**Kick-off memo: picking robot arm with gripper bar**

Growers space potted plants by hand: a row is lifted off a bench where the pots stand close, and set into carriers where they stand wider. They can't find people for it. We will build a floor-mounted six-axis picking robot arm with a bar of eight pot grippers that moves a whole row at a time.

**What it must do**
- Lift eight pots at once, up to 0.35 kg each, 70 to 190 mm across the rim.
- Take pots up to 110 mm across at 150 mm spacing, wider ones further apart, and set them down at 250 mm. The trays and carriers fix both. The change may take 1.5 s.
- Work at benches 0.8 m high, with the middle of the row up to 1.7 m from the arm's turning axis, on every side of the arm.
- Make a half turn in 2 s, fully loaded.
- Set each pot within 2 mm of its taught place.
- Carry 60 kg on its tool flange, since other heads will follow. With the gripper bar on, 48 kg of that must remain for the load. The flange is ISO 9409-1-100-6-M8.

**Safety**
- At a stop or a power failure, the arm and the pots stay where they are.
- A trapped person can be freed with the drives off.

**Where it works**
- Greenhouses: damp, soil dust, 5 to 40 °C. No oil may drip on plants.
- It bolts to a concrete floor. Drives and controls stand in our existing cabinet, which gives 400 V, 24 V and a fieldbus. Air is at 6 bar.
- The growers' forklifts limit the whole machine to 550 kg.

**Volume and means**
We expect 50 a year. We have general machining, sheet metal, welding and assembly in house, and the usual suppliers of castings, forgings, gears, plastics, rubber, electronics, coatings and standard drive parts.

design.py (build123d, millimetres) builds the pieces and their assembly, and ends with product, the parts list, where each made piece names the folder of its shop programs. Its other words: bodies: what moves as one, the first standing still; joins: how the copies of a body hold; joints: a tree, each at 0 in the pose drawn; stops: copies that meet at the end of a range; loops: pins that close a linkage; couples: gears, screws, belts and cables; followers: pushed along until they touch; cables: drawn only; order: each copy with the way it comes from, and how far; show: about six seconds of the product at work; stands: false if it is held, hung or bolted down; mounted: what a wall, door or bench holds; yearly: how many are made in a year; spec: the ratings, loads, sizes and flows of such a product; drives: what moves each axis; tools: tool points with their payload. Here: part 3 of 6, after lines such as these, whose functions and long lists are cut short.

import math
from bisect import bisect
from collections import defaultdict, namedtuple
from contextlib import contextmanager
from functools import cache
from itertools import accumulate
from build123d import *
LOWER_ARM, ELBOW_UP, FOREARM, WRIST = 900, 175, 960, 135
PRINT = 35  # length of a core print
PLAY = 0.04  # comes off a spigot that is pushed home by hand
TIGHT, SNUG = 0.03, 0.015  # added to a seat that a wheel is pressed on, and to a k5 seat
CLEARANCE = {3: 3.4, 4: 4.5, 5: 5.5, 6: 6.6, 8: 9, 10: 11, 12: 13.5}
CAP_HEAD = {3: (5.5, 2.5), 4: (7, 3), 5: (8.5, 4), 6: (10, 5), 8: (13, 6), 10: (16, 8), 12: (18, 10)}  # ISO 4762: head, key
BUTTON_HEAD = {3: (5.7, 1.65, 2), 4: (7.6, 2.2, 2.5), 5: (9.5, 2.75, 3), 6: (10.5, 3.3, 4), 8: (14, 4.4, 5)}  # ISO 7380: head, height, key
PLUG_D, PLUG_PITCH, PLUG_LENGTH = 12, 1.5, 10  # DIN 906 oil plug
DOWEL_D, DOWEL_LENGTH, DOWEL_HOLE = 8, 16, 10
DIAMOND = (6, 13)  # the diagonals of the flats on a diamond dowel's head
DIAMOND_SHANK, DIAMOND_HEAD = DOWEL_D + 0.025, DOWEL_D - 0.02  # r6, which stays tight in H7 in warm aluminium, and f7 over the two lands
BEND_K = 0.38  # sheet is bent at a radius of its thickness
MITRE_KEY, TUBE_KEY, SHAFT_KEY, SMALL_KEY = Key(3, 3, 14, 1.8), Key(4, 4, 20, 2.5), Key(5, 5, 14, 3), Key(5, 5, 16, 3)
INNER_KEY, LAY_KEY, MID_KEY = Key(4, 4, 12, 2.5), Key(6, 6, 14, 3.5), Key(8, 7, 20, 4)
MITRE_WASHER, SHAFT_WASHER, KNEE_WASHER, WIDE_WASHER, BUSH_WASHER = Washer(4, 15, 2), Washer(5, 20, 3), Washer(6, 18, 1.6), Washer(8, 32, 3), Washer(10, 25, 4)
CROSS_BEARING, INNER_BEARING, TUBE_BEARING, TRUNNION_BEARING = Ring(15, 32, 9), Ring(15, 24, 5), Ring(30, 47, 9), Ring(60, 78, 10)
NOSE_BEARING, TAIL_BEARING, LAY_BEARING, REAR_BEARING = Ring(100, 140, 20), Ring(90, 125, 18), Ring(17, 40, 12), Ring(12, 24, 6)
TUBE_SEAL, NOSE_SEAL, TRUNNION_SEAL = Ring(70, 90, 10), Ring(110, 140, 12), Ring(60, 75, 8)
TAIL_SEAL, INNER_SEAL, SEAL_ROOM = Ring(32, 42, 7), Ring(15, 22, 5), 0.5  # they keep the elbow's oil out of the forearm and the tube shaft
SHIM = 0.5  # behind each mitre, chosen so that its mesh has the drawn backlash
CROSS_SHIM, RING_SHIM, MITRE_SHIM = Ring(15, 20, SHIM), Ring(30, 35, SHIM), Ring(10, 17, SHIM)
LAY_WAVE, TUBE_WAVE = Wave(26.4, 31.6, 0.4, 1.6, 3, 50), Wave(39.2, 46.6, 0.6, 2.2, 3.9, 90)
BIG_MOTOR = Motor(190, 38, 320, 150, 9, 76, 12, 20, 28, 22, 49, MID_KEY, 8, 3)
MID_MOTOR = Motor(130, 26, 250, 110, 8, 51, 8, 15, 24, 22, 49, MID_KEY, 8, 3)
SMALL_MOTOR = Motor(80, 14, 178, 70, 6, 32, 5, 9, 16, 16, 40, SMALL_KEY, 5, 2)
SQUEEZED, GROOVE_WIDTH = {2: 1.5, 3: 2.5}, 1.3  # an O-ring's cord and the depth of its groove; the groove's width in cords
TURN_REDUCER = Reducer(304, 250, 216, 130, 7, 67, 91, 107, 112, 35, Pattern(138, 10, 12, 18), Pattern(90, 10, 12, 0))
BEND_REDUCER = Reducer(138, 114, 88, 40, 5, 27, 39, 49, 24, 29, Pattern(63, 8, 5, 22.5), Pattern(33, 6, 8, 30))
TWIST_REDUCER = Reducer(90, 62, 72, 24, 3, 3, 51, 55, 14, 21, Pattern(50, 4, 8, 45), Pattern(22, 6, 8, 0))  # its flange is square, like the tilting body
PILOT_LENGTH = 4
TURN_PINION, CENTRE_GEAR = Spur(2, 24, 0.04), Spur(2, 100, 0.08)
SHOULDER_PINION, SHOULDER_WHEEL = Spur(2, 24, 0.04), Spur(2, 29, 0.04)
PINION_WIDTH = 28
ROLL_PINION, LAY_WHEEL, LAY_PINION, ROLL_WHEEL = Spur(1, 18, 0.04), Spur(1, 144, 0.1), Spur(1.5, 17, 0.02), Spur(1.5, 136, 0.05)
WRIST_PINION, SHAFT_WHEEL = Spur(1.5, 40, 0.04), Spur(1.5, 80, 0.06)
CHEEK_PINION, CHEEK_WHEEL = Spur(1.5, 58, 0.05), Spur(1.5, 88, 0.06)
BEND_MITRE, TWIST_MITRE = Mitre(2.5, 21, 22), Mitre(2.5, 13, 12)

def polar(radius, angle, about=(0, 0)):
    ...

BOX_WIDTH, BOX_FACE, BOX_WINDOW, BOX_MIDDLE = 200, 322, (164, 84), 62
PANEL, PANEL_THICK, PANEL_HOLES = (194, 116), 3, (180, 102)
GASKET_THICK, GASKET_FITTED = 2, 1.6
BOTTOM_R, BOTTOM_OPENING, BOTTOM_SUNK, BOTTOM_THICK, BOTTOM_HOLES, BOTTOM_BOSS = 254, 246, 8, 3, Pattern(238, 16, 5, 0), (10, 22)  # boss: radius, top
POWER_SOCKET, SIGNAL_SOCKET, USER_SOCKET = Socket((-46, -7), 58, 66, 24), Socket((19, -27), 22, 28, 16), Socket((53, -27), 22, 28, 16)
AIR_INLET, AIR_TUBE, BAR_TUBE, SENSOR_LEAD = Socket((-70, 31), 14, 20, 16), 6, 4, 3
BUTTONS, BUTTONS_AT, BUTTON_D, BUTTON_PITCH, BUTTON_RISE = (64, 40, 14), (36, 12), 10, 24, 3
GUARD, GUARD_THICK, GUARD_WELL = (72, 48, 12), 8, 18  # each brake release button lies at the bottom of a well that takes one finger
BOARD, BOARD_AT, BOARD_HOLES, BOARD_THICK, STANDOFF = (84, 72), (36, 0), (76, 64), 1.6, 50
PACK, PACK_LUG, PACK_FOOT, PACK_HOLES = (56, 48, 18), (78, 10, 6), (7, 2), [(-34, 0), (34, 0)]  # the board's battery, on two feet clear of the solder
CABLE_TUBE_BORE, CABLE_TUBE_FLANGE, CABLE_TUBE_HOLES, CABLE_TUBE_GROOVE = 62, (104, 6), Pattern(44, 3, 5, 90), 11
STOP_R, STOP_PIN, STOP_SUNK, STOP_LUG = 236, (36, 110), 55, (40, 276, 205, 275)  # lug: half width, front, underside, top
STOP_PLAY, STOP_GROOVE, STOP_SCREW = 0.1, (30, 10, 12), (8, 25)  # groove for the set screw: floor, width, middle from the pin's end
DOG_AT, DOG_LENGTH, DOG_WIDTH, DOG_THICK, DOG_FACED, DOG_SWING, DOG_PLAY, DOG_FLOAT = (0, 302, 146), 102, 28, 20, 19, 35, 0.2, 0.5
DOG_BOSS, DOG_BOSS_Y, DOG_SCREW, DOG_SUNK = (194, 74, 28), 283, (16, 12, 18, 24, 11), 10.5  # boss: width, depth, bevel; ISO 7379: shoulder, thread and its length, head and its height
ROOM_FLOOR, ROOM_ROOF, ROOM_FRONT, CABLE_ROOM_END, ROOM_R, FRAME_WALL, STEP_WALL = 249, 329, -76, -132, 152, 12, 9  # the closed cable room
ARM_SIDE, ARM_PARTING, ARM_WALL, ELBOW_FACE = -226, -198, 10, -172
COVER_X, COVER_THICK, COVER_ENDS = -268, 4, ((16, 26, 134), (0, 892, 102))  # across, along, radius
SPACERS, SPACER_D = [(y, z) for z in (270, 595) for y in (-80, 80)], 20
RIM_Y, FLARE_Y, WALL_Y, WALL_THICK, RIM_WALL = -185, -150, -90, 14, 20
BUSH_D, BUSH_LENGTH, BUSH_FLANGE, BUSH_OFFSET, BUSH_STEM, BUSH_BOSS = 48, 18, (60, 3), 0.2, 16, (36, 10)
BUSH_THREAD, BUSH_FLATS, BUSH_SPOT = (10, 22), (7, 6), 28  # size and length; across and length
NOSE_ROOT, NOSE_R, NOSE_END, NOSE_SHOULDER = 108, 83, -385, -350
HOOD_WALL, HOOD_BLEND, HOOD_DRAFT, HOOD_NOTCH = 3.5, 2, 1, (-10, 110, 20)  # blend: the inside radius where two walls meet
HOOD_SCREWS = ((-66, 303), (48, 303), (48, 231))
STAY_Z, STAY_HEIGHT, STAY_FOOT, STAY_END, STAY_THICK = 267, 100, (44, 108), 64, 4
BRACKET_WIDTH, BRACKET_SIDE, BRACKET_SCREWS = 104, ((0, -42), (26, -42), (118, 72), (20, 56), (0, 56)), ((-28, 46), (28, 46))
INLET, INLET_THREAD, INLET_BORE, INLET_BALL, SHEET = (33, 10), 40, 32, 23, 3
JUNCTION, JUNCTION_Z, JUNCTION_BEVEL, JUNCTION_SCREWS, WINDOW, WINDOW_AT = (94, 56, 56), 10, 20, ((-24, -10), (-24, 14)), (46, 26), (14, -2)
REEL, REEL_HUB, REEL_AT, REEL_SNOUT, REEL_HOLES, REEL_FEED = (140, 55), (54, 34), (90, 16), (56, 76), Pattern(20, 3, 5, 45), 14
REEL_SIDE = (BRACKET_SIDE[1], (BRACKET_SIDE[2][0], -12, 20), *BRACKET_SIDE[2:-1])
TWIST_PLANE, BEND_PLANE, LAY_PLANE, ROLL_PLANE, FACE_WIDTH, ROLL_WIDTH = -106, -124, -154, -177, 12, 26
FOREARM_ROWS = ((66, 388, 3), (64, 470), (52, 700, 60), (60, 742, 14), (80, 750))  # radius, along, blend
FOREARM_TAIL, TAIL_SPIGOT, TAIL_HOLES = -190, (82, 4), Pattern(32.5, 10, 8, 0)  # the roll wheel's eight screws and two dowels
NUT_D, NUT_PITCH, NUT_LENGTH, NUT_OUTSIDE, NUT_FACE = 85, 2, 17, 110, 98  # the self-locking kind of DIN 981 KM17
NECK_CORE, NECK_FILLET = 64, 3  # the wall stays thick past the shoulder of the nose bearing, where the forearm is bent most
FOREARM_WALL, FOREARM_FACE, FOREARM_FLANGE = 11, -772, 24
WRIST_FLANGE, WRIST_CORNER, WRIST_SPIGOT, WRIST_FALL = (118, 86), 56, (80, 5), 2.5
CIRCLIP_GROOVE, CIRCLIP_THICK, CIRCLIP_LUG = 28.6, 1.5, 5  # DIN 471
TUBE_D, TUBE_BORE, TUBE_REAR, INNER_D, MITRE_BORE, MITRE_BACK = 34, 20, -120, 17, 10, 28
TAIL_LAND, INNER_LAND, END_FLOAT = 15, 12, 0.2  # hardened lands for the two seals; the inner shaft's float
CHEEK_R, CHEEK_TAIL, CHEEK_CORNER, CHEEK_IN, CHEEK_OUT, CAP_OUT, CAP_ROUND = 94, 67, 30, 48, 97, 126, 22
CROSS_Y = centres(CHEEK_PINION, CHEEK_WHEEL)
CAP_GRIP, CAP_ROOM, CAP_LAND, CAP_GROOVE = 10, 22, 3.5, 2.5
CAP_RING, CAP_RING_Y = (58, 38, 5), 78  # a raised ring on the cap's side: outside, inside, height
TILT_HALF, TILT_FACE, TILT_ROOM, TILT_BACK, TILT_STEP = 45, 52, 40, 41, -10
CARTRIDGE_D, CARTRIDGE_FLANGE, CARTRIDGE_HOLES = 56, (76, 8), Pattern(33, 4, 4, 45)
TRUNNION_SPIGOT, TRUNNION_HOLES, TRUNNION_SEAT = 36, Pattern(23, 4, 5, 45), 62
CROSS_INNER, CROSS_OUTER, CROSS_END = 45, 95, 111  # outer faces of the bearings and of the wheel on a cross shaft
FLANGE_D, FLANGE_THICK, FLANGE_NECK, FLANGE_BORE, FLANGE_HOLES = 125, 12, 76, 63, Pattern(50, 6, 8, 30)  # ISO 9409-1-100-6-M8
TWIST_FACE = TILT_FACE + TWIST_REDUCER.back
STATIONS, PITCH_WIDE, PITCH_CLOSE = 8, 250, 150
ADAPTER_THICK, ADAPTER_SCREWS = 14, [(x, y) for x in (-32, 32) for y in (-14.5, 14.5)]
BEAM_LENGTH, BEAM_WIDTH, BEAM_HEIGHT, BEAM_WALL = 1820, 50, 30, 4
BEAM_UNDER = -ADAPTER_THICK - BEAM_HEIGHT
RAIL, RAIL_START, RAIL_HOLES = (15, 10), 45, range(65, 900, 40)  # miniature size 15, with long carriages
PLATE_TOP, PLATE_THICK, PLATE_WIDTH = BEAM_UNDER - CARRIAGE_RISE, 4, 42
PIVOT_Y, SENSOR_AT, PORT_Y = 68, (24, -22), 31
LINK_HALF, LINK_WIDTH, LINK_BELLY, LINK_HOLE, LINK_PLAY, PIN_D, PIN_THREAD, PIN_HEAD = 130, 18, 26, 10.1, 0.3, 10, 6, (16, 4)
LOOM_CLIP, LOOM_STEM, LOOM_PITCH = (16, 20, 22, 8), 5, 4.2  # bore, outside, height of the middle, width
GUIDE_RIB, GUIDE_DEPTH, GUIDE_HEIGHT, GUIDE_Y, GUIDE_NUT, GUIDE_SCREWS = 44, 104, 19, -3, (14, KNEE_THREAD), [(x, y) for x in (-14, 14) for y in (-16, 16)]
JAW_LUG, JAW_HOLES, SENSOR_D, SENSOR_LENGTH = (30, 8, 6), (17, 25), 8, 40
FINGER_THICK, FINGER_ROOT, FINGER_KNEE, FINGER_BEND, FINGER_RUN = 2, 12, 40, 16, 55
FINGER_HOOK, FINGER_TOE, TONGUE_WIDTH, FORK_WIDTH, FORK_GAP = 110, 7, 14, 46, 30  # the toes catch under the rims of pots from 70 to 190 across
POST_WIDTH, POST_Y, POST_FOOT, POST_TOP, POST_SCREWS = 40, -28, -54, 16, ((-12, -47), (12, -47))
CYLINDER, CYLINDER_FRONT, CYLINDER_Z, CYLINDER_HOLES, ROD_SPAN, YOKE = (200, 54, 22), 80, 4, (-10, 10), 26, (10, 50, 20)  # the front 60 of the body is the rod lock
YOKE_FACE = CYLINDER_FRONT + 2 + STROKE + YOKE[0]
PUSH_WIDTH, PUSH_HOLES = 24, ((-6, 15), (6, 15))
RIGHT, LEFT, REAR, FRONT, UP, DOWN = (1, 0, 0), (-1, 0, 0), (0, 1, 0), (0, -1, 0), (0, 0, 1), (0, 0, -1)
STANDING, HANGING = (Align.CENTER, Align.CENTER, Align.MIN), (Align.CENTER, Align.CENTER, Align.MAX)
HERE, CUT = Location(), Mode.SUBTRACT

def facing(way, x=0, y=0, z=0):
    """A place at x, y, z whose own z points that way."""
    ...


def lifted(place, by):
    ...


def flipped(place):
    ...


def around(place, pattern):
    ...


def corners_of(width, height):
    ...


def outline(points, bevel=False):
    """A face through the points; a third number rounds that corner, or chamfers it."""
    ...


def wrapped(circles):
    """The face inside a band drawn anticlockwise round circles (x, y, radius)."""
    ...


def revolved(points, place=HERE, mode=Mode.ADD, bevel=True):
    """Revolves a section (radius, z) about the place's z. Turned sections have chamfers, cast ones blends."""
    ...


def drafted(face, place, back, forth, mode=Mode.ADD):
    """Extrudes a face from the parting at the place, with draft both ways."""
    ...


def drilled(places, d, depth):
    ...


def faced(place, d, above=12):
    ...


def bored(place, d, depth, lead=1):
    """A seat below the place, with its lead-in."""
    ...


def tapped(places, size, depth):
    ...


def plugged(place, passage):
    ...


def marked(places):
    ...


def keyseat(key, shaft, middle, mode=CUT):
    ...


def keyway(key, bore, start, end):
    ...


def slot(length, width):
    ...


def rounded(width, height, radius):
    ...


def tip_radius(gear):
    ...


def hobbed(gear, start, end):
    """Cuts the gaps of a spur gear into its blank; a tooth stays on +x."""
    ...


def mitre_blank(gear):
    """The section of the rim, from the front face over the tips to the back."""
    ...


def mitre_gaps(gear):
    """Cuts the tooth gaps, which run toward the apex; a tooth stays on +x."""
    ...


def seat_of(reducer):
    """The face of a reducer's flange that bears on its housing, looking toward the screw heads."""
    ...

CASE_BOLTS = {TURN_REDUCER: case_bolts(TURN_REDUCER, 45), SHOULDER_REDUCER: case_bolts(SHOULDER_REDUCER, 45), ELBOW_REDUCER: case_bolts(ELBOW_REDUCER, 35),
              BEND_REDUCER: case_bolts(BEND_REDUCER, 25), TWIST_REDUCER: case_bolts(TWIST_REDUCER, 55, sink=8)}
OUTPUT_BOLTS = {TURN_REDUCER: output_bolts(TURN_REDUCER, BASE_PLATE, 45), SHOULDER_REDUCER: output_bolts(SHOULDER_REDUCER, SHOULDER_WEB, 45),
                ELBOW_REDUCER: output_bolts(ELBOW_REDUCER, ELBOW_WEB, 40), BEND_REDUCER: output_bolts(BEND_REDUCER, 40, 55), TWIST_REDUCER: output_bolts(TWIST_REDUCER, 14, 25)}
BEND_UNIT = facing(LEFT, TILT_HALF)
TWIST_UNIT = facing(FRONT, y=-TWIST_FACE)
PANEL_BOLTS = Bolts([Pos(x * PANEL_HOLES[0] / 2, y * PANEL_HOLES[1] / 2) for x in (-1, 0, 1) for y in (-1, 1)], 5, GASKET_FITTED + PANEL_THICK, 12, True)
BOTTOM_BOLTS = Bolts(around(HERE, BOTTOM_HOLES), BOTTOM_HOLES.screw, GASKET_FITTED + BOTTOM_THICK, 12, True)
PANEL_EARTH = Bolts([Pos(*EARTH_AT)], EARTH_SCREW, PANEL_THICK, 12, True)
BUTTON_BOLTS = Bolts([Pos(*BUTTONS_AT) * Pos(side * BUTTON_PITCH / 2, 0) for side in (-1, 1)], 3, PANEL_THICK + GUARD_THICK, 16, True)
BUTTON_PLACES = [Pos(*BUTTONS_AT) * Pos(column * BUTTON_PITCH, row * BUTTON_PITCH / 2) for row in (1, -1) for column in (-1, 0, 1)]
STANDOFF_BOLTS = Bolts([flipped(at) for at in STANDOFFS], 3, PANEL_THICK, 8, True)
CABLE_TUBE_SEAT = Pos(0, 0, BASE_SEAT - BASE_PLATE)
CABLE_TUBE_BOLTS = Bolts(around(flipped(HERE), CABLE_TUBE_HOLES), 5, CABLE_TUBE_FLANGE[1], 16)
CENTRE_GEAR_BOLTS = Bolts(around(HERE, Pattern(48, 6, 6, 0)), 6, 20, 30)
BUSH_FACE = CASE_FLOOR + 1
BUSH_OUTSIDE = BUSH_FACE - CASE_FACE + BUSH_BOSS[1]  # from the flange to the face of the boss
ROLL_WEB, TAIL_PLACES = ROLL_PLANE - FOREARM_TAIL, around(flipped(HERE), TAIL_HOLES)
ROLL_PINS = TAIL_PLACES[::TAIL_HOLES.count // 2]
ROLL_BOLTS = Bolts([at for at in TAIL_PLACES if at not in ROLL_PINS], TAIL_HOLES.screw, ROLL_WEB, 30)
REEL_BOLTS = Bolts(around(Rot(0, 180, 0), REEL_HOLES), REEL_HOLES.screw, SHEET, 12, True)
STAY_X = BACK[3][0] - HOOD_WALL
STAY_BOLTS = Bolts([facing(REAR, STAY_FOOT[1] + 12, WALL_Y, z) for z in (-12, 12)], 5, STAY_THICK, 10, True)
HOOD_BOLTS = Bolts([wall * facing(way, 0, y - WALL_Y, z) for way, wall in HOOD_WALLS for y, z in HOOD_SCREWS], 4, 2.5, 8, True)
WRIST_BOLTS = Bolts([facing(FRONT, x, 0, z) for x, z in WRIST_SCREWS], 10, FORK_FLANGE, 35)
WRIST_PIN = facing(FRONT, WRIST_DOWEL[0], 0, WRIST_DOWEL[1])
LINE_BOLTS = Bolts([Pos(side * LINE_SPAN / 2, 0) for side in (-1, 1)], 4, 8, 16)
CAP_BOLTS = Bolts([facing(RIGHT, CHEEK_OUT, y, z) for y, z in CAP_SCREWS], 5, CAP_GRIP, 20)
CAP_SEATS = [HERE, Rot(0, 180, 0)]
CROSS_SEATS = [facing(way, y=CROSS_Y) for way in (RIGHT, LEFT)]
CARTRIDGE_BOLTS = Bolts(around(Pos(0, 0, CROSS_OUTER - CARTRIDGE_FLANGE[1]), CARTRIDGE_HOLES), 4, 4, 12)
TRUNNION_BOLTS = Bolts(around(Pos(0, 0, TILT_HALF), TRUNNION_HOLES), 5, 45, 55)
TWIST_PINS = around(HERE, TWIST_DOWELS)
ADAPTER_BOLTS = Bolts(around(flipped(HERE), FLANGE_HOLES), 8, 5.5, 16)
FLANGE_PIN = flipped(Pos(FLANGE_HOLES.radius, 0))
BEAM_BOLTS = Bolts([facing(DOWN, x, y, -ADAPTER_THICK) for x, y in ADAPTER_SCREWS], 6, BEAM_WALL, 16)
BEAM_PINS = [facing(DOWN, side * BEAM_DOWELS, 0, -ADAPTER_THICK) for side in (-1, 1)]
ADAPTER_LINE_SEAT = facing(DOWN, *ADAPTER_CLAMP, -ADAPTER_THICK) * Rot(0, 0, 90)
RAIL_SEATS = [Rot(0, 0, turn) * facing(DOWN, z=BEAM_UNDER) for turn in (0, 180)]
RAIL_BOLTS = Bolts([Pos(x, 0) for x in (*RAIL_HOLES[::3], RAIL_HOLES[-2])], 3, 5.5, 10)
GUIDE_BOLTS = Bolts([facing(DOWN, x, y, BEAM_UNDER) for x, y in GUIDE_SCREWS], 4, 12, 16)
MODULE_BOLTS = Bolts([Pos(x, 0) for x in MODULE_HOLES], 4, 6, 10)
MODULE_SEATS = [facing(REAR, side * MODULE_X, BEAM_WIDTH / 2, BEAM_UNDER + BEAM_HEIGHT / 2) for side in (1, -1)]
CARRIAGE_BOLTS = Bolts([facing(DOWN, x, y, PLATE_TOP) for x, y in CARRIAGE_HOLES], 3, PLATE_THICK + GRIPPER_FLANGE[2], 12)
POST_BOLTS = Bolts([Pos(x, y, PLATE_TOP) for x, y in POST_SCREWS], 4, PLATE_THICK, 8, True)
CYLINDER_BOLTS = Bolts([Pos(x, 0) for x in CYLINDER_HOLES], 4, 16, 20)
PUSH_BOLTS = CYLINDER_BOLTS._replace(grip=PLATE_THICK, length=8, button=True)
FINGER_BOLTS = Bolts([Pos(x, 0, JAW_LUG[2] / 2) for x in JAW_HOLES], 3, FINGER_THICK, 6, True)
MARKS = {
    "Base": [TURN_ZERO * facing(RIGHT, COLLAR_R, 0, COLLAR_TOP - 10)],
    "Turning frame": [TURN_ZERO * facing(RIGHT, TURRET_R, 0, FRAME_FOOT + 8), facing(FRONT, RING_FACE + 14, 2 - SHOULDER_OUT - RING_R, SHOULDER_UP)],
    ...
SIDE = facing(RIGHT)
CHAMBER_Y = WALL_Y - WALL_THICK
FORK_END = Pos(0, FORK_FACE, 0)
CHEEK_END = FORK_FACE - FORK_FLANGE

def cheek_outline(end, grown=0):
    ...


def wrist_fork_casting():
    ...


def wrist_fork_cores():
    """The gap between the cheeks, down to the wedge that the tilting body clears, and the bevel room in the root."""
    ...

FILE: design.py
def make_wrist_fork():
    with BuildPart() as fork:
        add(wrist_fork_casting())
        add(wrist_fork_cores(), mode=CUT)
        rear = FORK_END * facing(REAR)
        faced(rear, 400)
        bored(rear, WRIST_SPIGOT[0], WRIST_SPIGOT[1] + 1)
        WRIST_BOLTS.on(FORK_END).clear()
        drilled([flipped(FORK_END * WRIST_PIN)], DOWEL_D, DOWEL_HOLE)
        for side, cross in zip(CAP_SEATS, CROSS_SEATS):
            extrude(side * facing(RIGHT, CHEEK_OUT) * outline([(-120, -120), (CHEEK_END - 1, -120), (CHEEK_END - 1, 120), (-120, 120)]), 12, mode=CUT)
            CAP_BOLTS.on(side).tap()
            drilled([lifted(cross, CHEEK_OUT)], CARTRIDGE_FLANGE[0] + 1, CHEEK_OUT - CROSS_OUTER + CARTRIDGE_FLANGE[1])
            bored(lifted(cross, CROSS_OUTER - CARTRIDGE_FLANGE[1]), CARTRIDGE_D, 52, 0.5)
            CARTRIDGE_BOLTS.on(cross).tap()
        seat = BEND_UNIT * seat_of(BEND_REDUCER)
        faced(seat, BEND_REDUCER.flange + 2, CHEEK_OUT)
        bored(seat, BEND_REDUCER.body, BEND_REDUCER.front)
        CASE_BOLTS[BEND_REDUCER].on(BEND_UNIT).tap()
        bored(facing(LEFT, -CHEEK_OUT), TRUNNION_BEARING.outside, CHEEK_OUT - TRUNNION_SEAT)
        bored(facing(LEFT, -TRUNNION_SEAT), TRUNNION_SEAL.outside, TRUNNION_SEAL.width + 1, 0.5)
        marked(MARKS["Wrist fork"])
    return fork.part


@cache
def wrist_cap_casting():
    with BuildPart() as casting:
        drafted(cheek_outline(CHEEK_END - 2), facing(RIGHT, CHEEK_OUT - 2), 0, CAP_OUT - CHEEK_OUT + 2)
        fillet(casting.faces().sort_by(Axis.X)[-1].edges(), CAP_ROUND)
        outside, inside, height = CAP_RING
        revolved([(inside / 2, 0), (outside / 2, 0), (outside / 2 - 2, height, 2), (inside / 2 + 2, height, 2)], facing(RIGHT, CAP_OUT, CAP_RING_Y), bevel=False)
    return casting.part

def cap_room(grown=0):
    return wrapped([(0, 0, tip_radius(CHEEK_WHEEL) + 3 + grown), (CROSS_Y, 0, tip_radius(CHEEK_PINION) + 2.5 + grown)])


@cache
def wrist_cap_core():
    room = cap_room()
    with BuildPart() as core:
        extrude(facing(RIGHT, CHEEK_OUT - 2) * room, CAP_ROOM + 2)
        fillet(core.faces().sort_by(Axis.X)[-1].edges(), 7)
        drafted(room, facing(RIGHT, CHEEK_OUT - 2), PRINT - 15, 0)
    return core.part


def make_wrist_cap():
    with BuildPart() as cap:
        add(wrist_cap_casting())
        add(wrist_cap_core(), mode=CUT)
        faced(facing(LEFT, CHEEK_OUT), 400)
        track = Face(cap_room(CAP_LAND + CAP_GROOVE / 2).outer_wire(), [cap_room(CAP_LAND - CAP_GROOVE / 2).outer_wire()])
        extrude(facing(RIGHT, CHEEK_OUT) * track, SQUEEZED[2], dir=RIGHT, mode=CUT)  # for the sealing cord
        CAP_BOLTS.clear(sink=CAP_OUT - CHEEK_OUT)
    return cap.part


TILT_PLUG = facing(UP, 0, TILT_STEP - 12, TILT_HALF)


def tilt_outline(grown=0):
    """A square front, which steps down to the round back."""
    face, half, back = TILT_FACE + grown, TILT_HALF + grown, TILT_BACK + grown
    side = [(-face, half), (TILT_STEP, half), (TILT_STEP + half - back, back, 11), (back, back, back)]
    return outline([*((y, -z, *blend) for y, z, *blend in side), *side[::-1]])


def make_tilting_body():
    front = facing(FRONT, y=-TILT_FACE)
    with BuildPart() as body:
        extrude(SIDE * tilt_outline(), TILT_HALF, both=True)
        bored(front, TWIST_REDUCER.body, 5, 0.5)
        drilled([front], TILT_ROOM, TILT_FACE + TILT_ROOM / 2)
        CASE_BOLTS[TWIST_REDUCER].on(TWIST_UNIT).tap()
        bored(flipped(BEND_UNIT), BEND_REDUCER.pilot, PILOT_LENGTH + 1, 0.5)
        OUTPUT_BOLTS[BEND_REDUCER].on(BEND_UNIT).tap()
        bored(facing(LEFT, -TILT_HALF), TRUNNION_SPIGOT, TILT_HALF - 5, 0.5)
        TRUNNION_BOLTS.on(facing(LEFT)).tap()
        plugged(TILT_PLUG, TILT_HALF - TILT_ROOM / 2 + 4)
        marked(MARKS["Tilting body"])
    return body.part


# ================================================================ Turned pieces and gears, all about z
def stepped(outside, inside=(), start=0, sharp=(), edge=0.4, square=()):
    """The section of a turned piece from its steps (diameter, where it ends); a slight step is a taper. The outer corners are broken, but for the sharp diameters and the square levels."""
    sides = []
    for steps, way in ((outside, 1), (inside or ((0, outside[-1][1]),), -1)):
        points, z = [], start
        for before, (d, end), after in zip([None, *steps], steps, [*steps[1:], None]):
            for other, at, inward in ((before, z, 1), (after, end, -1)):
                step = 2 if other is None else way * (d - other[0]) / 2
                points.append((d / 2, at + inward * (0 < step < 0.5), edge if step > edge + 0.5 and d and d not in sharp and at not in square else 0))
            z = end
        sides.append(points)
    return [*sides[0], *sides[1][::-1]]


class Wheel(namedtuple("Wheel", "gear bore key steps inside", defaults=[()])):
    """A spur wheel. Its steps are diameters and where they end; None stands for the teeth. A dished one has steps inside too."""

    def rim(self):
        k = [d for d, _ in self.steps].index(None)
        return (self.steps[k - 1][1] if k else 0), self.steps[k][1]

    def length(self):
        return self.steps[-1][1]

    def section(self):
        tip = 2 * tip_radius(self.gear)
        return stepped([(d or tip, end) for d, end in self.steps], self.inside or ((self.bore, self.length()),), sharp=[tip])


def inner_land(bearing):
    """The outside of a bearing's inner ring, which a shoulder may touch."""
    return round(bearing.bore + 0.32 * (bearing.outside - bearing.bore), 1)


LAY_BORE, CENTRE_BORE, SHOULDER_BORE, COLLAR_D = 18, 80, 24, 17.6
WHEELS = {
    "Centre gear": Wheel(CENTRE_GEAR, CENTRE_BORE, None, ((TURN_REDUCER.hub, 8), (None, PINION_WIDTH))),
    "Turn pinion": Wheel(TURN_PINION, MID_MOTOR.shaft, MID_KEY, ((None, PINION_WIDTH),)),
    "Shoulder pinion": Wheel(SHOULDER_PINION, BIG_MOTOR.shaft, MID_KEY, ((None, PINION_WIDTH),)),
    "Shoulder wheel": Wheel(SHOULDER_WHEEL, SHOULDER_BORE, MID_KEY, ((40, 4), (None, 4 + PINION_WIDTH))),
    "Lay wheel": Wheel(LAY_WHEEL, LAY_BORE, LAY_KEY, ((36, 4), (None, 4 + FACE_WIDTH))),
    "Roll wheel": Wheel(ROLL_WHEEL, TAIL_SPIGOT[0], None, ((None, ROLL_WIDTH),), ((TUBE_BEARING.outside + 1, ROLL_WEB), (TAIL_SPIGOT[0], ROLL_WEB + TAIL_SPIGOT[1]), (NUT_OUTSIDE + 4, ROLL_WIDTH))),
    "Wrist pinion": Wheel(WRIST_PINION, SMALL_MOTOR.shaft, SMALL_KEY, ((None, FACE_WIDTH), (28, TWIST_PLANE - BEND_PLANE + FACE_WIDTH))),
    "Tube wheel": Wheel(SHAFT_WHEEL, TUBE_BEARING.bore, TUBE_KEY, ((None, FACE_WIDTH), (42, BEND_PLANE - FOREARM_TAIL - 2), (35.4, BEND_PLANE - FOREARM_TAIL))),
    "Shaft wheel": Wheel(SHAFT_WHEEL, REAR_BEARING.bore, INNER_KEY, ((None, FACE_WIDTH), (inner_land(REAR_BEARING), TWIST_PLANE - TUBE_REAR))),
    "Cheek pinion": Wheel(CHEEK_PINION, CROSS_BEARING.bore, SHAFT_KEY, ((COLLAR_D + 1, 1), (30, 4), (None, CROSS_END - CROSS_OUTER))),
    "Cheek wheel": Wheel(CHEEK_WHEEL, CROSS_BEARING.bore, SHAFT_KEY, ((COLLAR_D + 1, 1), (30, 4), (None, CROSS_END - CROSS_OUTER))),
}


def make_wheel(name):
    wheel = WHEELS[name]
    with BuildPart() as part:
        revolved(wheel.section())
        if wheel.key:
            keyway(wheel.key, wheel.bore, 0, wheel.length())
        else:
            CENTRE_GEAR_BOLTS.clear(sink=wheel.length() - CENTRE_GEAR_BOLTS.grip)
        hobbed(wheel.gear, *wheel.rim())
    return part.part


def make_roll_wheel():
    """Dished over the lock nut, and screwed and dowelled to the forearm's end."""
    wheel, joint = WHEELS["Roll wheel"], Pos(0, 0, ROLL_WEB)
    with BuildPart() as part:
        revolved(wheel.section())
        ROLL_BOLTS.on(joint).clear()
        drilled([flipped(joint * at) for at in ROLL_PINS], DOWEL_D, ROLL_WEB)
        hobbed(wheel.gear, *wheel.rim())
    return part.part


ROLL_PINION_BORE = SMALL_MOTOR.reach - SMALL_MOTOR.collar + 2
ROLL_CUP, ROLL_RELIEF, ROLL_NECK = (28, ROLL_PINION_BORE + 4), (22, ROLL_PINION_BORE - 5), 15  # the cup's diameter and end; the relief's diameter and start
ROLL_PINION_RIM = (TWIST_PLANE - LAY_PLANE - 1, TWIST_PLANE - LAY_PLANE + FACE_WIDTH + 1)


def roll_pinion_section():
    """A cup for the motor's shaft, with a relief for the slotting tool to run out in, a neck for the hob to run out in, and the teeth."""
    tip, (start, end) = 2 * tip_radius(ROLL_PINION), ROLL_PINION_RIM
    inside = ((SMALL_MOTOR.shaft, ROLL_RELIEF[1]), (ROLL_RELIEF[0], ROLL_PINION_BORE), (CLEARANCE[5], end))
    return stepped((ROLL_CUP, (ROLL_NECK, start), (tip, end)), inside, sharp=[tip, CLEARANCE[5]], square=[ROLL_RELIEF[1]])


def make_roll_pinion():
    with BuildPart() as pinion:
        revolved(roll_pinion_section())
        keyway(SMALL_KEY, SMALL_MOTOR.shaft, 0, ROLL_RELIEF[1] + 1)
        hobbed(ROLL_PINION, *ROLL_PINION_RIM)
    return pinion.part


LAY_START = CHAMBER_Y + CROSS_BEARING.width - LAY_WAVE.fitted
LAY_WHEEL_END, LAY_FRONT = LAY_START - LAY_PLANE + FACE_WIDTH, LAY_START - BUSH_FACE
LAY_PINION_RIM = (LAY_START - ROLL_PLANE - 1, LAY_START - ROLL_PLANE + ROLL_WIDTH + 1)
LAY_KEY_AT = LAY_WHEEL_END - 8.5


def layshaft_section():
    journal, tip = CROSS_BEARING.bore, 2 * tip_radius(LAY_PINION)
    return stepped(((journal, CROSS_BEARING.width), (LAY_BORE - 0.5, LAY_WHEEL_END - 17), (LAY_BORE + TIGHT, LAY_WHEEL_END), (21, LAY_PINION_RIM[0]), (tip, LAY_PINION_RIM[1]),
                    (21, LAY_FRONT), (LAY_BEARING.bore + SNUG, LAY_FRONT + LAY_BEARING.width)), sharp=[tip])


def make_layshaft():
    with BuildPart() as shaft:
        revolved(layshaft_section())
        keyseat(LAY_KEY, LAY_BORE, LAY_KEY_AT)
        hobbed(LAY_PINION, *LAY_PINION_RIM)
    return shaft.part


BUSH_BORE, BUSH_RELIEF = facing(DOWN, 0, BUSH_OFFSET), (LAY_BEARING.outside - 6, LAY_BEARING.width + 1)
BUSH_STEM_END, BUSH_SEAL_AT = BUSH_OUTSIDE - 1, (BUSH_LENGTH + BUSH_OUTSIDE) / 2
BUSH_END = BUSH_STEM_END + BUSH_THREAD[1]
# Floor, start and end of the O-ring's groove and of the thread's relief
BUSH_GROOVES = ((BUSH_STEM - 2 * SQUEEZED[2], BUSH_SEAL_AT - GROOVE_WIDTH, BUSH_SEAL_AT + GROOVE_WIDTH), (7.7, BUSH_STEM_END, BUSH_STEM_END + 3))


def eccentric_bush_section():
    stem, ((floor, start, end), (relief, _, thread_start)) = BUSH_STEM - PLAY, BUSH_GROOVES
    outside = (BUSH_FLANGE, (BUSH_D - 0.02, BUSH_LENGTH), (stem, start), (floor, end), (stem, BUSH_STEM_END), (relief, thread_start), (BUSH_THREAD[0], BUSH_END))
    return stepped(outside, (BUSH_RELIEF, (0, BUSH_END)), square=[start, end])


def bush_flats():
    return rounded(BUSH_FLATS[0], BUSH_THREAD[0] + 4, 1)


def make_eccentric_bush():
    with BuildPart() as bush:
        revolved(eccentric_bush_section())
        bored(BUSH_BORE, LAY_BEARING.outside, LAY_BEARING.width, 0.5)
        extrude(Pos(0, 0, BUSH_END) * (Face(Wire.make_circle(BUSH_STEM)) - bush_flats()), BUSH_FLATS[1], dir=DOWN, mode=CUT)
    return bush.part


SEAL_SLEEVE = (NOSE_SEAL.bore, NOSE_BEARING.bore - TIGHT, FOREARM_ROWS[0][1] + NOSE_SHOULDER - NOSE_BEARING.width)  # outside, bore, length


def seal_sleeve_section():
    """The large chamfer clears the fillet at the forearm's shoulder."""
    outside, bore, length = SEAL_SLEEVE
    return [(outside / 2, 0, 1), (outside / 2, length, 0.4), (bore / 2, length, NECK_FILLET), (bore / 2, 0, 1)]


def make_seal_sleeve():
    """The hard land on which the nose's lip seal runs."""
    with BuildPart() as sleeve:
        revolved(seal_sleeve_section())
    return sleeve.part


APEX = FOREARM - CROSS_Y  # the two shafts are measured along the forearm from the elbow
NOSE_FACE = WRIST_SPIGOT[1] - FOREARM_FACE
MITRE_END = TWIST_MITRE.front + 0.4  # a shaft stops this far from its bored mitre's apex
TUBE_KEYS = (-BEND_PLANE + 19, APEX - 50)
TUBE_SEATS = (TUBE_BEARING.bore - PLAY, TUBE_BEARING.bore + SNUG)  # under the wheel; under the bearings and the mitre
RING_BORE = round(TUBE_SEATS[1] - TIGHT, 3)
MITRE_KEY_AT = (MITRE_BACK + MITRE_END) / 2
INNER_KEYS = ((INNER_KEY, REAR_BEARING.bore, -TWIST_PLANE + 7), (MITRE_KEY, MITRE_BORE, APEX - MITRE_KEY_AT))
INNER_ENDS = [(place, MITRE_WASHER.screw, 10) for place in (facing(DOWN, z=0.4 - TWIST_PLANE), Pos(0, 0, APEX - MITRE_END))]
TUBE_SHOULDER, INNER_SHOULDER = TUBE_BEARING.width - FOREARM_TAIL, REAR_BEARING.width - TUBE_REAR  # the seals' lands start here
INNER_SEAL_SEAT = INNER_SHOULDER + END_FLOAT + SEAL_ROOM + INNER_SEAL.width


def tube_shaft_section():
    (free, seat), small, front = TUBE_SEATS, INNER_BEARING, APEX - MITRE_BACK
    outside = ((free, -BEND_PLANE - CIRCLIP_THICK - 0.1), (CIRCLIP_GROOVE, -BEND_PLANE), (free, -FOREARM_TAIL), (seat, TUBE_SHOULDER),
               (TAIL_SEAL.bore, TUBE_SHOULDER + TAIL_LAND), (TUBE_D, NOSE_FACE - TUBE_BEARING.width), (seat, front))
    inside = ((REAR_BEARING.outside, INNER_SHOULDER + END_FLOAT), (INNER_SEAL.outside, INNER_SEAL_SEAT), (TUBE_BORE, front - small.width), (small.outside, front))
    return stepped(outside, inside, -TUBE_REAR)


def make_tube_shaft():
    with BuildPart() as shaft:
        revolved(tube_shaft_section())
        for middle in TUBE_KEYS:
            keyseat(TUBE_KEY, TUBE_BEARING.bore, middle)
    return shaft.part


def inner_shaft_section():
    rear = ((REAR_BEARING.bore - 0.02, -TUBE_REAR), (REAR_BEARING.bore, INNER_SHOULDER), (INNER_SEAL.bore, INNER_SHOULDER + INNER_LAND))
    front = ((INNER_D, APEX - MITRE_BACK - INNER_BEARING.width), (INNER_BEARING.bore, APEX - MITRE_BACK), (MITRE_BORE + SNUG, APEX - MITRE_END))
    return stepped((*rear, *front), start=0.4 - TWIST_PLANE)


def make_inner_shaft():
    with BuildPart() as shaft:
        revolved(inner_shaft_section())
        for key, d, middle in INNER_KEYS:
            keyseat(key, d, middle)
        for place, size, depth in INNER_ENDS:
            tapped([place], size, depth)
    return shaft.part


def mitre_section(gear, hub, bore=0):
    """A mitre gear with its apex at the origin, and the steps of its hub or shaft."""
    rim = mitre_blank(gear)
    steps = stepped(hub, ((bore, hub[-1][1]),) if bore else (), rim[-1][1])
    return [(bore / 2, gear.front, 0.4 * bool(bore)), *rim, steps[0][:2], *steps[1:-1]]


CROSS_KEY_AT, CROSS_TIP = (CROSS_OUTER + CROSS_END - 0.5) / 2, Pos(0, 0, CROSS_END - 0.5)
RING_BACK_AT = APEX - NOSE_FACE


def cross_shaft_section(gear):
    return mitre_section(gear, ((CROSS_SHIM.outside, CROSS_INNER - SHIM), (CROSS_BEARING.bore, CROSS_OUTER), (CROSS_BEARING.bore - PLAY, CROSS_TIP.position.Z)))


def make_cross_shaft(gear):
    with BuildPart() as shaft:
        revolved(cross_shaft_section(gear))
        mitre_gaps(gear)
        keyseat(SHAFT_KEY, CROSS_BEARING.bore, CROSS_KEY_AT)
        tapped([CROSS_TIP], SHAFT_WASHER.screw, 12)
    return shaft.part


def ring_mitre_section():
    return mitre_section(BEND_MITRE, ((42, RING_BACK_AT - 2), (35.4, RING_BACK_AT - SHIM)), RING_BORE)


def make_ring_mitre():
    with BuildPart() as gear:
        revolved(ring_mitre_section())
        mitre_gaps(BEND_MITRE)
        keyway(TUBE_KEY, RING_BORE, 0, RING_BACK_AT)
    return gear.part


def bored_mitre_section():
    return mitre_section(TWIST_MITRE, ((COLLAR_D, MITRE_BACK - SHIM),), MITRE_BORE)


def make_bored_mitre():
    with BuildPart() as gear:
        revolved(bored_mitre_section())
        mitre_gaps(TWIST_MITRE)
        keyway(MITRE_KEY, MITRE_BORE, 0, MITRE_BACK)
    return gear.part


CROSS_SEATS_BORE = ((CROSS_BEARING.outside, CROSS_INNER + CROSS_BEARING.width), (27, CROSS_OUTER - CROSS_BEARING.width), (CROSS_BEARING.outside, CROSS_OUTER))
SLEEVE_LENGTH = CROSS_OUTER - CROSS_INNER - 2 * CROSS_BEARING.width


def cartridge_section():
    return stepped(((CARTRIDGE_D - PLAY, CROSS_OUTER - CARTRIDGE_FLANGE[1]), (CARTRIDGE_FLANGE[0], CROSS_OUTER)), CROSS_SEATS_BORE, CROSS_INNER)


def make_bearing_cartridge():
    with BuildPart() as cartridge:
        revolved(cartridge_section())
        CARTRIDGE_BOLTS.clear(sink=CARTRIDGE_FLANGE[1] - CARTRIDGE_BOLTS.grip)
    return cartridge.part


def trunnion_section():
    outside = ((TRUNNION_SPIGOT - PLAY, TILT_HALF), (TRUNNION_BEARING.bore + SNUG, TRUNNION_SEAT + TRUNNION_BEARING.width), (65, CROSS_OUTER))
    return stepped(outside, CROSS_SEATS_BORE, TILT_HALF - 4)


def make_trunnion():
    with BuildPart() as trunnion:
        revolved(trunnion_section())
        TRUNNION_BOLTS.clear(sink=CROSS_OUTER - TILT_HALF - TRUNNION_BOLTS.grip)
    return trunnion.part


def stop_pin_groove():
    """Its floor's diameter, and where it starts and ends."""
    floor, width, middle = STOP_GROOVE
    return floor, middle - width / 2, middle + width / 2


def stop_pin_section():
    d, (floor, start, end) = STOP_PIN[0] - STOP_PLAY, stop_pin_groove()
    return stepped(((d, start), (floor, end), (d, STOP_PIN[1])), edge=1, square=[start, end])


def make_stop_pin():
    with BuildPart() as pin:
        revolved(stop_pin_section())
    return pin.part


CABLE_TUBE_LENGTH = ROOM_FLOOR + 1 - CABLE_TUBE_SEAT.position.Z


def cable_tube_groove():
    """Its floor's diameter, and where it starts and ends."""
    return TUBE_SEAL.bore - 2 * SQUEEZED[2], CABLE_TUBE_GROOVE - GROOVE_WIDTH, CABLE_TUBE_GROOVE + GROOVE_WIDTH


def cable_tube_section():
    length, outside, (floor, start, end) = CABLE_TUBE_LENGTH, TUBE_SEAL.bore - PLAY, cable_tube_groove()
    return stepped(((CABLE_TUBE_FLANGE[0], 0), (outside, start), (floor, end), (outside, length)), ((CABLE_TUBE_BORE, length),), -CABLE_TUBE_FLANGE[1], edge=1)


def make_cable_tube():
    with BuildPart() as tube:
        revolved(cable_tube_section())
        CABLE_TUBE_BOLTS.clear()
    return tube.part


FLANGE_LENGTH = WRIST - TWIST_FACE
FLANGE_FACE = flipped(Pos(0, 0, FLANGE_LENGTH))


def tool_flange_section():
    inside = ((TWIST_REDUCER.pilot, PILOT_LENGTH + 1), (12, OUTPUT_BOLTS[TWIST_REDUCER].grip), (FLANGE_BORE, FLANGE_LENGTH))
    return stepped(((FLANGE_NECK, FLANGE_LENGTH - FLANGE_THICK), (FLANGE_D, FLANGE_LENGTH)), inside, edge=0.8)


def make_tool_flange():
    with BuildPart() as flange:
        revolved(tool_flange_section())
        OUTPUT_BOLTS[TWIST_REDUCER].clear()
        ADAPTER_BOLTS.on(FLANGE_FACE).tap(through=FLANGE_THICK)
        drilled([FLANGE_FACE * FLANGE_PIN], DOWEL_D, FLANGE_THICK)
        drilled([flipped(at) for at in TWIST_PINS], DOWEL_D, OUTPUT_BOLTS[TWIST_REDUCER].grip)
        marked(MARKS["Tool flange"])
    return flange.part


def diamond_dowel_section():
    return stepped(((DIAMOND_SHANK, DOWEL_LENGTH / 2), (DIAMOND_HEAD, DOWEL_LENGTH)), edge=DOWEL_D / 10)


def diamond_flats():
    x, y = (across / 2 for across in DIAMOND)
    return outline([(x, 0), (0, y), (-x, 0), (0, -y)])


def make_diamond_dowel():
    """A round shank, and a head that touches its hole only on two lands, across y."""
    with BuildPart() as dowel:
        revolved(diamond_dowel_section())
        with BuildSketch(Plane.XY.offset(DOWEL_LENGTH / 2)):
            Circle(DOWEL_D)
            add(diamond_flats(), mode=CUT)
        extrude(amount=DOWEL_LENGTH / 2, mode=CUT)
    return dowel.part


def tool_adapter_section():
    return stepped(((FLANGE_D, 0), (FLANGE_BORE - PLAY, PILOT_LENGTH)), start=-ADAPTER_THICK, edge=0.8)


def make_tool_adapter():
    with BuildPart() as adapter:
        revolved(tool_adapter_section())
        ADAPTER_BOLTS.clear(sink=ADAPTER_THICK - ADAPTER_BOLTS.grip)
        BEAM_BOLTS.tap(through=ADAPTER_THICK)
        drilled([flipped(FLANGE_PIN)], DOWEL_D, ADAPTER_THICK)
        drilled(BEAM_PINS, DOWEL_D, DOWEL_HOLE)
        LINE_BOLTS.on(ADAPTER_LINE_SEAT).tap(through=ADAPTER_THICK)
    return adapter.part


SLEEVES = {"Bearing sleeve": (20, CROSS_BEARING.bore + 0.2, SLEEVE_LENGTH), "Cover spacer": (SPACER_D, CLEARANCE[8], ARM_SIDE - COVER_X), "Guide nut": (GUIDE_NUT[0], PIN_THREAD, GUIDE_NUT[1])}


def sleeve_section(name):
    outside, bore, length = SLEEVES[name]
    return stepped(((outside, length),), ((bore, length),), sharp=[bore])


def make_sleeve(name):
    with BuildPart() as sleeve:
        revolved(sleeve_section(name))
    return sleeve.part


# ================================================================ Beam and slot guide
BEAM_CORNER, ACCESS_D = 2, 12
ACCESS_HOLES = [facing(DOWN, x, y, BEAM_UNDER) for x, y in ADAPTER_SCREWS]
GUIDE_FACE = facing(DOWN, 0, GUIDE_Y, BEAM_UNDER - GUIDE_HEIGHT)
GUIDE_SLOT = (GUIDE_NUT[0] + 0.2, 88, GUIDE_NUT[1])


def make_beam():
    with BuildPart() as beam:
        middle = facing(RIGHT, z=BEAM_UNDER + BEAM_HEIGHT / 2)
        extrude(middle * rounded(BEAM_WIDTH, BEAM_HEIGHT, BEAM_CORNER), BEAM_LENGTH / 2, both=True)
        extrude(middle * rounded(BEAM_WIDTH - 2 * BEAM_WALL, BEAM_HEIGHT - 2 * BEAM_WALL, 0), BEAM_LENGTH / 2, both=True, mode=CUT)
        BEAM_BOLTS.clear()
        drilled(ACCESS_HOLES, ACCESS_D, BEAM_WALL)
        drilled([flipped(at) for at in BEAM_PINS], DOWEL_D, BEAM_WALL)
        for bolts in (GUIDE_BOLTS, *(RAIL_BOLTS.on(seat) for seat in RAIL_SEATS), *(MODULE_BOLTS.on(seat) for seat in MODULE_SEATS)):
            bolts.tap(through=BEAM_WALL)
    return beam.part


def make_slot_guide():
    """Keeps the middle of the linkage on the middle of the bar; its ends stop the inner carriages."""
    with BuildPart() as guide:
        top = facing(DOWN, 0, GUIDE_Y, BEAM_UNDER)
        extrude(top * rounded(2 * RAIL_START, GUIDE_DEPTH, 0), RAIL[1])
        extrude(top * rounded(GUIDE_RIB, GUIDE_DEPTH, 0), GUIDE_HEIGHT)
        extrude(GUIDE_FACE * Rot(0, 0, 90) * slot(GUIDE_SLOT[1], GUIDE_SLOT[0]), -GUIDE_SLOT[2], mode=CUT)
        GUIDE_BOLTS.clear(sink=GUIDE_HEIGHT - GUIDE_BOLTS.grip)
        drilled([lifted(at, RAIL[1]) for at in ACCESS_HOLES], ACCESS_D, RAIL[1])
    return guide.part


# ================================================================ Sheet pieces
class Sheet(namedtuple("Sheet", "thick edge holes taps bends windows bores", defaults=[(), (), (), ()])):
    """A flat blank: its edge, cut holes (x, y, d), tapped holes (x, y, size), bends along y (x where it starts, angle), other cut-outs, drilled holes."""

    def place(self, x):
        """Where the flange that holds this x of the flat lies, once folded."""
        place = HERE
        for start, angle in self.bends:
            if x > start:
                centre = 2 * self.thick if angle > 0 else -self.thick
                place = place * Pos(start, 0, centre) * Rot(0, -angle, 0) * Pos(-start - allowance(self.thick, angle), 0, -centre)
        return place


def allowance(thick, angle=90):
    return math.radians(abs(angle)) * thick * (1 + BEND_K)


def folded(sheet):
    with BuildPart() as part:
        starts = [-1000, *(x + allowance(sheet.thick, angle) for x, angle in sheet.bends)]
        for start, (end, angle) in zip(starts, [*sheet.bends, (1000, 0)]):
            place, flange = sheet.place(end), sheet.edge & outline([(start, -1500), (end, -1500), (end, 1500), (start, 1500)]) if sheet.bends else sheet.edge
            extrude([place * face for face in flange.faces()], sheet.thick, dir=place.z_axis.direction)
            spans = sorted(v.Y for v in flange.vertices() if abs(v.X - end) < 1e-6)
            for low, high in zip(spans[::2], spans[1::2]):
                across = place * facing(RIGHT, end) * outline([(low, 0), (high, 0), (high, sheet.thick), (low, sheet.thick)])
                hinge = place * facing(FRONT if angle > 0 else REAR, end, 0, 2 * sheet.thick if angle > 0 else -sheet.thick)
                revolve(across, Axis(hinge.position, hinge.z_axis.direction), abs(angle))
        for x, y, d in (*sheet.holes, *sheet.taps, *sheet.bores):
            drilled([sheet.place(x) * Pos(x, y, sheet.thick)], d, sheet.thick)
        for window in sheet.windows:
            extrude(sheet.place(window.center().X) * window, sheet.thick, mode=CUT)
    return part.part


def strip(points):
    """An outline that is symmetric about y = 0, from its corners on one side."""
    return outline([*((x, -y, *r) for x, y, *r in points), *(p for p in points[::-1] if p[1])])


def flat_holes(bolts):
    return [(at.position.X, at.position.Y, CLEARANCE[bolts.size]) for at in bolts.places]


def harness_cover_flat():
    return Sheet(COVER_THICK, wrapped(COVER_ENDS), [(y, z, CLEARANCE[8]) for y, z in SPACERS])


def connector_panel_flat():
    sockets = [(*socket.at, socket.hole + 0.4) for socket in (POWER_SOCKET, SIGNAL_SOCKET, USER_SOCKET, AIR_INLET)]
    buttons = [(at.position.X, at.position.Y, BUTTON_D + 0.5) for at in BUTTON_PLACES]
    return Sheet(PANEL_THICK, rounded(*PANEL, 6), sockets + buttons + [hole for bolts in (PANEL_BOLTS, BUTTON_BOLTS, STANDOFF_BOLTS, PANEL_EARTH) for hole in flat_holes(bolts)])


def button_guard_flat():
    return Sheet(GUARD_THICK, Pos(*BUTTONS_AT) * rounded(*GUARD), [(at.position.X, at.position.Y, GUARD_WELL) for at in BUTTON_PLACES], bores=flat_holes(BUTTON_BOLTS))


def stop_dog_flat():
    return Sheet(DOG_THICK, wrapped([(x, 0, DOG_WIDTH / 2) for x in (0, DOG_LENGTH)]), (), bores=[(0, 0, DOG_SCREW[0] + DOG_PLAY)])


def panel_gasket_flat():
    return Sheet(GASKET_THICK, rounded(*PANEL, 6), flat_holes(PANEL_BOLTS), windows=[rounded(*BOX_WINDOW, 8)])


def bottom_plate_flat():
    return Sheet(BOTTOM_THICK, Face(Wire.make_circle(BOTTOM_R)), flat_holes(BOTTOM_BOLTS))


def bottom_gasket_flat():
    return Sheet(GASKET_THICK, Face(Wire.make_circle(BOTTOM_R)), [*flat_holes(BOTTOM_BOLTS), (0, 0, 2 * (BOTTOM_HOLES.radius - BOTTOM_BOSS[0]))])

def hood_stay_flat():
    angle, setback = 90 + HOOD_DRAFT, 2 * STAY_THICK * (1 + math.sin(math.radians(HOOD_DRAFT)))
    bend = STAY_X - setback - STAY_FOOT[1]
    leg = bend + allowance(STAY_THICK, angle) - WALL_Y - setback  # the flat's x of y = 0 on the leg
    foot, wide, end = STAY_FOOT[0] / 2, STAY_HEIGHT / 2, leg + STAY_END
    edge = strip([(0, foot, 4), (leg + WALL_Y + 12, foot, 2), (leg + WALL_Y + 16, wide, 3), (end, wide, 6)])
    holes = [(at.position.X - STAY_FOOT[1], at.position.Z, CLEARANCE[5]) for at in STAY_BOLTS.places]
    return Sheet(STAY_THICK, edge, holes, [(leg + y, side * (z - STAY_Z), HOOD_BOLTS.size) for y, z in HOOD_SCREWS[:2] for side in (-1, 1)], [(bend, angle)])


def hose_bracket_flat():
    """From the left flange over the web to the right one."""
    web = BRACKET_WIDTH - 4 * SHEET
    middle = allowance(SHEET) - 2 * SHEET + web / 2
    edge = outline([*((-reach, z, 3) for reach, z in BRACKET_SIDE[-2:0:-1]), *((2 * middle + reach, z, *(blend or [3])) for reach, z, *blend in REEL_SIDE)])
    hub = Pos(2 * middle + REEL_AT[0], REEL_AT[1])
    holes = [(middle + x, z, CLEARANCE[size]) for spots, size in ((BRACKET_SCREWS, 6), (JUNCTION_SCREWS, 5)) for x, z in spots] + [(-INLET[0], INLET[1], INLET_THREAD + 0.5)]
    holes += [(hub.position.X, hub.position.Y, REEL_FEED), *flat_holes(REEL_BOLTS._replace(places=around(hub, REEL_HOLES)))]
    window = Pos(middle + WINDOW_AT[0], WINDOW_AT[1]) * rounded(*WINDOW, 5)
    return Sheet(SHEET, edge, holes, (), [(-2 * SHEET, 90), (middle + web / 2, 90)], [window])


def carriage_plate_flat():
    half, (ear_x, ear_y) = PLATE_WIDTH / 2, SENSOR_AT
    edge = outline([(-half, POST_FOOT - 1, 4), (half, POST_FOOT - 1, 4), (half, ear_y - 18, 6), (ear_x + 9, ear_y - 7, 7), (ear_x + 9, ear_y + 7, 7), (half, ear_y + 18, 6), (half, 22, 10),
                    (10, PIVOT_Y + 10, 8), (-10, PIVOT_Y + 10, 8), (-half, 22, 10)])
    taps = [(*SENSOR_AT, SENSOR_D), *((x, y, POST_BOLTS.size) for x, y in POST_SCREWS)]
    return Sheet(PLATE_THICK, edge, flat_holes(CARRIAGE_BOLTS) + [(0, PORT_Y, 6)], taps, bores=[(0, PIVOT_Y, PIN_THREAD + 0.1)])


def link_holes(*sides):
    """The pivot, and on each side the knee and, half way to it, the seat of a loom clip."""
    return [(0, 0, LINK_HOLE), *((side * x, 0, d) for side in sides for x, d in ((LINK_HALF / 2, LOOM_STEM), (LINK_HALF, LINK_HOLE)))]


def long_link_flat():
    """Widest at its pivot, where it is bent most."""
    ends, belly = [(side * LINK_HALF, 0, LINK_WIDTH / 2) for side in (-1, 1)], (0, 0, LINK_BELLY / 2)
    return Sheet(PLATE_THICK, wrapped([ends[0], belly, ends[1], belly]), (), bores=link_holes(-1, 1))


def short_link_flat():
    return Sheet(PLATE_THICK, wrapped([(x, 0, LINK_WIDTH / 2) for x in (-LINK_HALF, 0)]), (), bores=link_holes(-1))


def cylinder_post_flat():
    bend = POST_Y - 2 * PLATE_THICK - POST_FOOT
    upright = bend + allowance(PLATE_THICK) - PLATE_TOP - 2 * PLATE_THICK  # the flat's x of z = 0
    return Sheet(PLATE_THICK, strip([(0, POST_WIDTH / 2, 3), (upright + POST_TOP, POST_WIDTH / 2, 6)]), [(y - POST_FOOT, x, CLEARANCE[4]) for x, y in POST_SCREWS],
                 [(upright + CYLINDER_Z, x, CYLINDER_BOLTS.size) for x in CYLINDER_HOLES], [(bend, 90)])


def push_arm_flat():
    bend = PITCH_WIDE - YOKE_FACE - 2 * PLATE_THICK
    tab = bend + allowance(PLATE_THICK) - 2 * PLATE_THICK
    bores = [(tab + z, y, CLEARANCE[4]) for y, z in PUSH_HOLES]
    return Sheet(PLATE_THICK, strip([(2 - POST_WIDTH / 2, PUSH_WIDTH / 2, 4), (tab + CYLINDER[2], PUSH_WIDTH / 2, 3)]), flat_holes(PUSH_BOLTS), (), [(bend, 90)], (), bores)


HOOK_AT = FINGER_KNEE + allowance(FINGER_THICK, FINGER_BEND) + FINGER_RUN
FINGER_END = HOOK_AT + allowance(FINGER_THICK, FINGER_HOOK) + FINGER_TOE


def finger_flat(corners):
    return Sheet(FINGER_THICK, strip([(FINGER_ROOT, TONGUE_WIDTH / 2, 2), *corners]), flat_holes(FINGER_BOLTS), (), [(FINGER_KNEE, -FINGER_BEND), (HOOK_AT, -FINGER_HOOK)])


def tongue_finger_flat():
    """At the close pitch it passes between the prongs of the next gripper's fork."""
    return finger_flat([(FINGER_END, TONGUE_WIDTH / 2, 2)])


def fork_finger_flat():
    """Its two prongs centre the pot against the tongue."""
    return finger_flat([(JAW_LUG[0] - 6, FORK_WIDTH / 2, 8), (FINGER_END, FORK_WIDTH / 2, 2), (FINGER_END, FORK_GAP / 2, 2), (JAW_LUG[0] + 2, FORK_GAP / 2, 3)])


def make_harness_cover():
    return folded(harness_cover_flat())


def make_connector_panel():
    return folded(connector_panel_flat())


def make_button_guard():
    return folded(button_guard_flat())


def make_stop_dog():
    with BuildPart() as dog:
        add(folded(stop_dog_flat()))
        faced(Pos(0, 0, DOG_FACED), 2 * (DOG_LENGTH + DOG_WIDTH))
    return dog.part


def make_panel_gasket():
    return folded(panel_gasket_flat())


def make_bottom_plate():
    return folded(bottom_plate_flat())


def make_bottom_gasket():
    return folded(bottom_gasket_flat())


def make_hood_stay():
    return folded(hood_stay_flat())


def make_hose_bracket():
    return folded(hose_bracket_flat())


def make_carriage_plate():
    return folded(carriage_plate_flat())


def make_long_link():
    return folded(long_link_flat())


def make_short_link():
    return folded(short_link_flat())


def make_cylinder_post():
    return folded(cylinder_post_flat())


def make_push_arm():
    return folded(push_arm_flat())


def make_tongue_finger():
    return folded(tongue_finger_flat())


def make_fork_finger():
    return folded(fork_finger_flat())


def make_measurement_board():
    with BuildPart() as board:
        Box(*BOARD, BOARD_THICK, align=STANDING)
        drilled([Pos(x, y, BOARD_THICK) for x, y in (*corners_of(*BOARD_HOLES), *PACK_HOLES)], 3.2, BOARD_THICK)
    return board.part


# ================================================================ Standard parts
def ring(bore, outside, start, end, mode=Mode.ADD):
    revolved([(bore / 2, start), (outside / 2, start), (outside / 2, end), (bore / 2, end)], mode=mode)


def hexagon(flats):
    return outline([polar(flats / math.sqrt(3), 60 * k) for k in range(6)])


@cache
def make_ring(bore, outside, length, inner_edge=0, outer_edge=0):
    with BuildPart() as part:
        revolved([(bore / 2, 0, inner_edge), (outside / 2, 0, outer_edge), (outside / 2, length, outer_edge), (bore / 2, length, inner_edge)])
    return part.part


def make_washer(washer):
    return make_ring(washer.screw + 0.4, washer.outside, washer.thick)


@cache
def make_screw(size, length, button=False):
    shank = [(0, -length), (size / 2, -length, min(0.6, size / 6)), (size / 2, 0)]
    with BuildPart() as screw:
        if button:
            head, height, key = BUTTON_HEAD[size]
            revolved([*shank, (head / 2, 0), (head / 2, 0.15 * height), (0.44 * head, 0.45 * height), (0.34 * head, 0.78 * height), (key * 0.6, height), (0, height)])
        else:
            (head, key), height = CAP_HEAD[size], size
            revolved([*shank, (head / 2, 0), (head / 2, height, size / 10), (0, height)])
        extrude(Pos(0, 0, height) * hexagon(key), -0.55 * height, mode=CUT)
    return screw.part


@cache
def make_nut(size, flats, height):
    with BuildPart() as nut:
        extrude(hexagon(flats), height)
        ring(0, size, 0, height, CUT)
    return nut.part


@cache
def make_dowel():
    with BuildPart() as dowel:
        revolved(stepped(((DOWEL_D, DOWEL_LENGTH),), edge=DOWEL_D / 10))
    return dowel.part


def make_shim(shim):
    return make_ring(shim.bore + 0.2, shim.outside, shim.width)


def make_wave_washer(wave):
    """Three waves, at the fitted height."""
    rise, turns = (wave.fitted - wave.thick) / 2, range(0, 360, 10)
    rims = [Edge.make_spline([(*polar(d / 2, turn), rise + rise * math.cos(math.radians(3 * turn))) for turn in turns], periodic=True) for d in (wave.bore, wave.outside)]
    with BuildPart() as washer:
        extrude(Face.make_surface_from_curves(*rims), wave.thick, dir=UP)
    return washer.part


@cache
def make_key(key):
    with BuildPart() as part:
        extrude(slot(key.length, key.width), key.height)
    return part.part


@cache
def make_oil_plug():
    with BuildPart() as plug:
        revolved(stepped(((PLUG_D, 0),), start=-PLUG_LENGTH, edge=0.9))
        extrude(hexagon(PLUG_D / 2), -PLUG_LENGTH / 2, mode=CUT)
    return plug.part


@cache
def make_o_ring(seat, cord):
    with BuildPart() as part:
        Torus(seat / 2 - SQUEEZED[cord] + cord / 2, cord / 2)
    return part.part


def make_sealing_cord():
    with BuildPart() as cord:
        way = cap_room(CAP_LAND).outer_wire()
        sweep(Plane(way @ 0, z_dir=way % 0) * Face(Wire.make_circle(1)), way)
    return cord.part


def make_inner_ring(bearing):
    return make_ring(bearing.bore, inner_land(bearing), bearing.width, inner_edge=0.3)


def make_outer_ring(bearing):
    return make_ring(inner_land(bearing) + 0.4, bearing.outside, bearing.width, outer_edge=0.3)
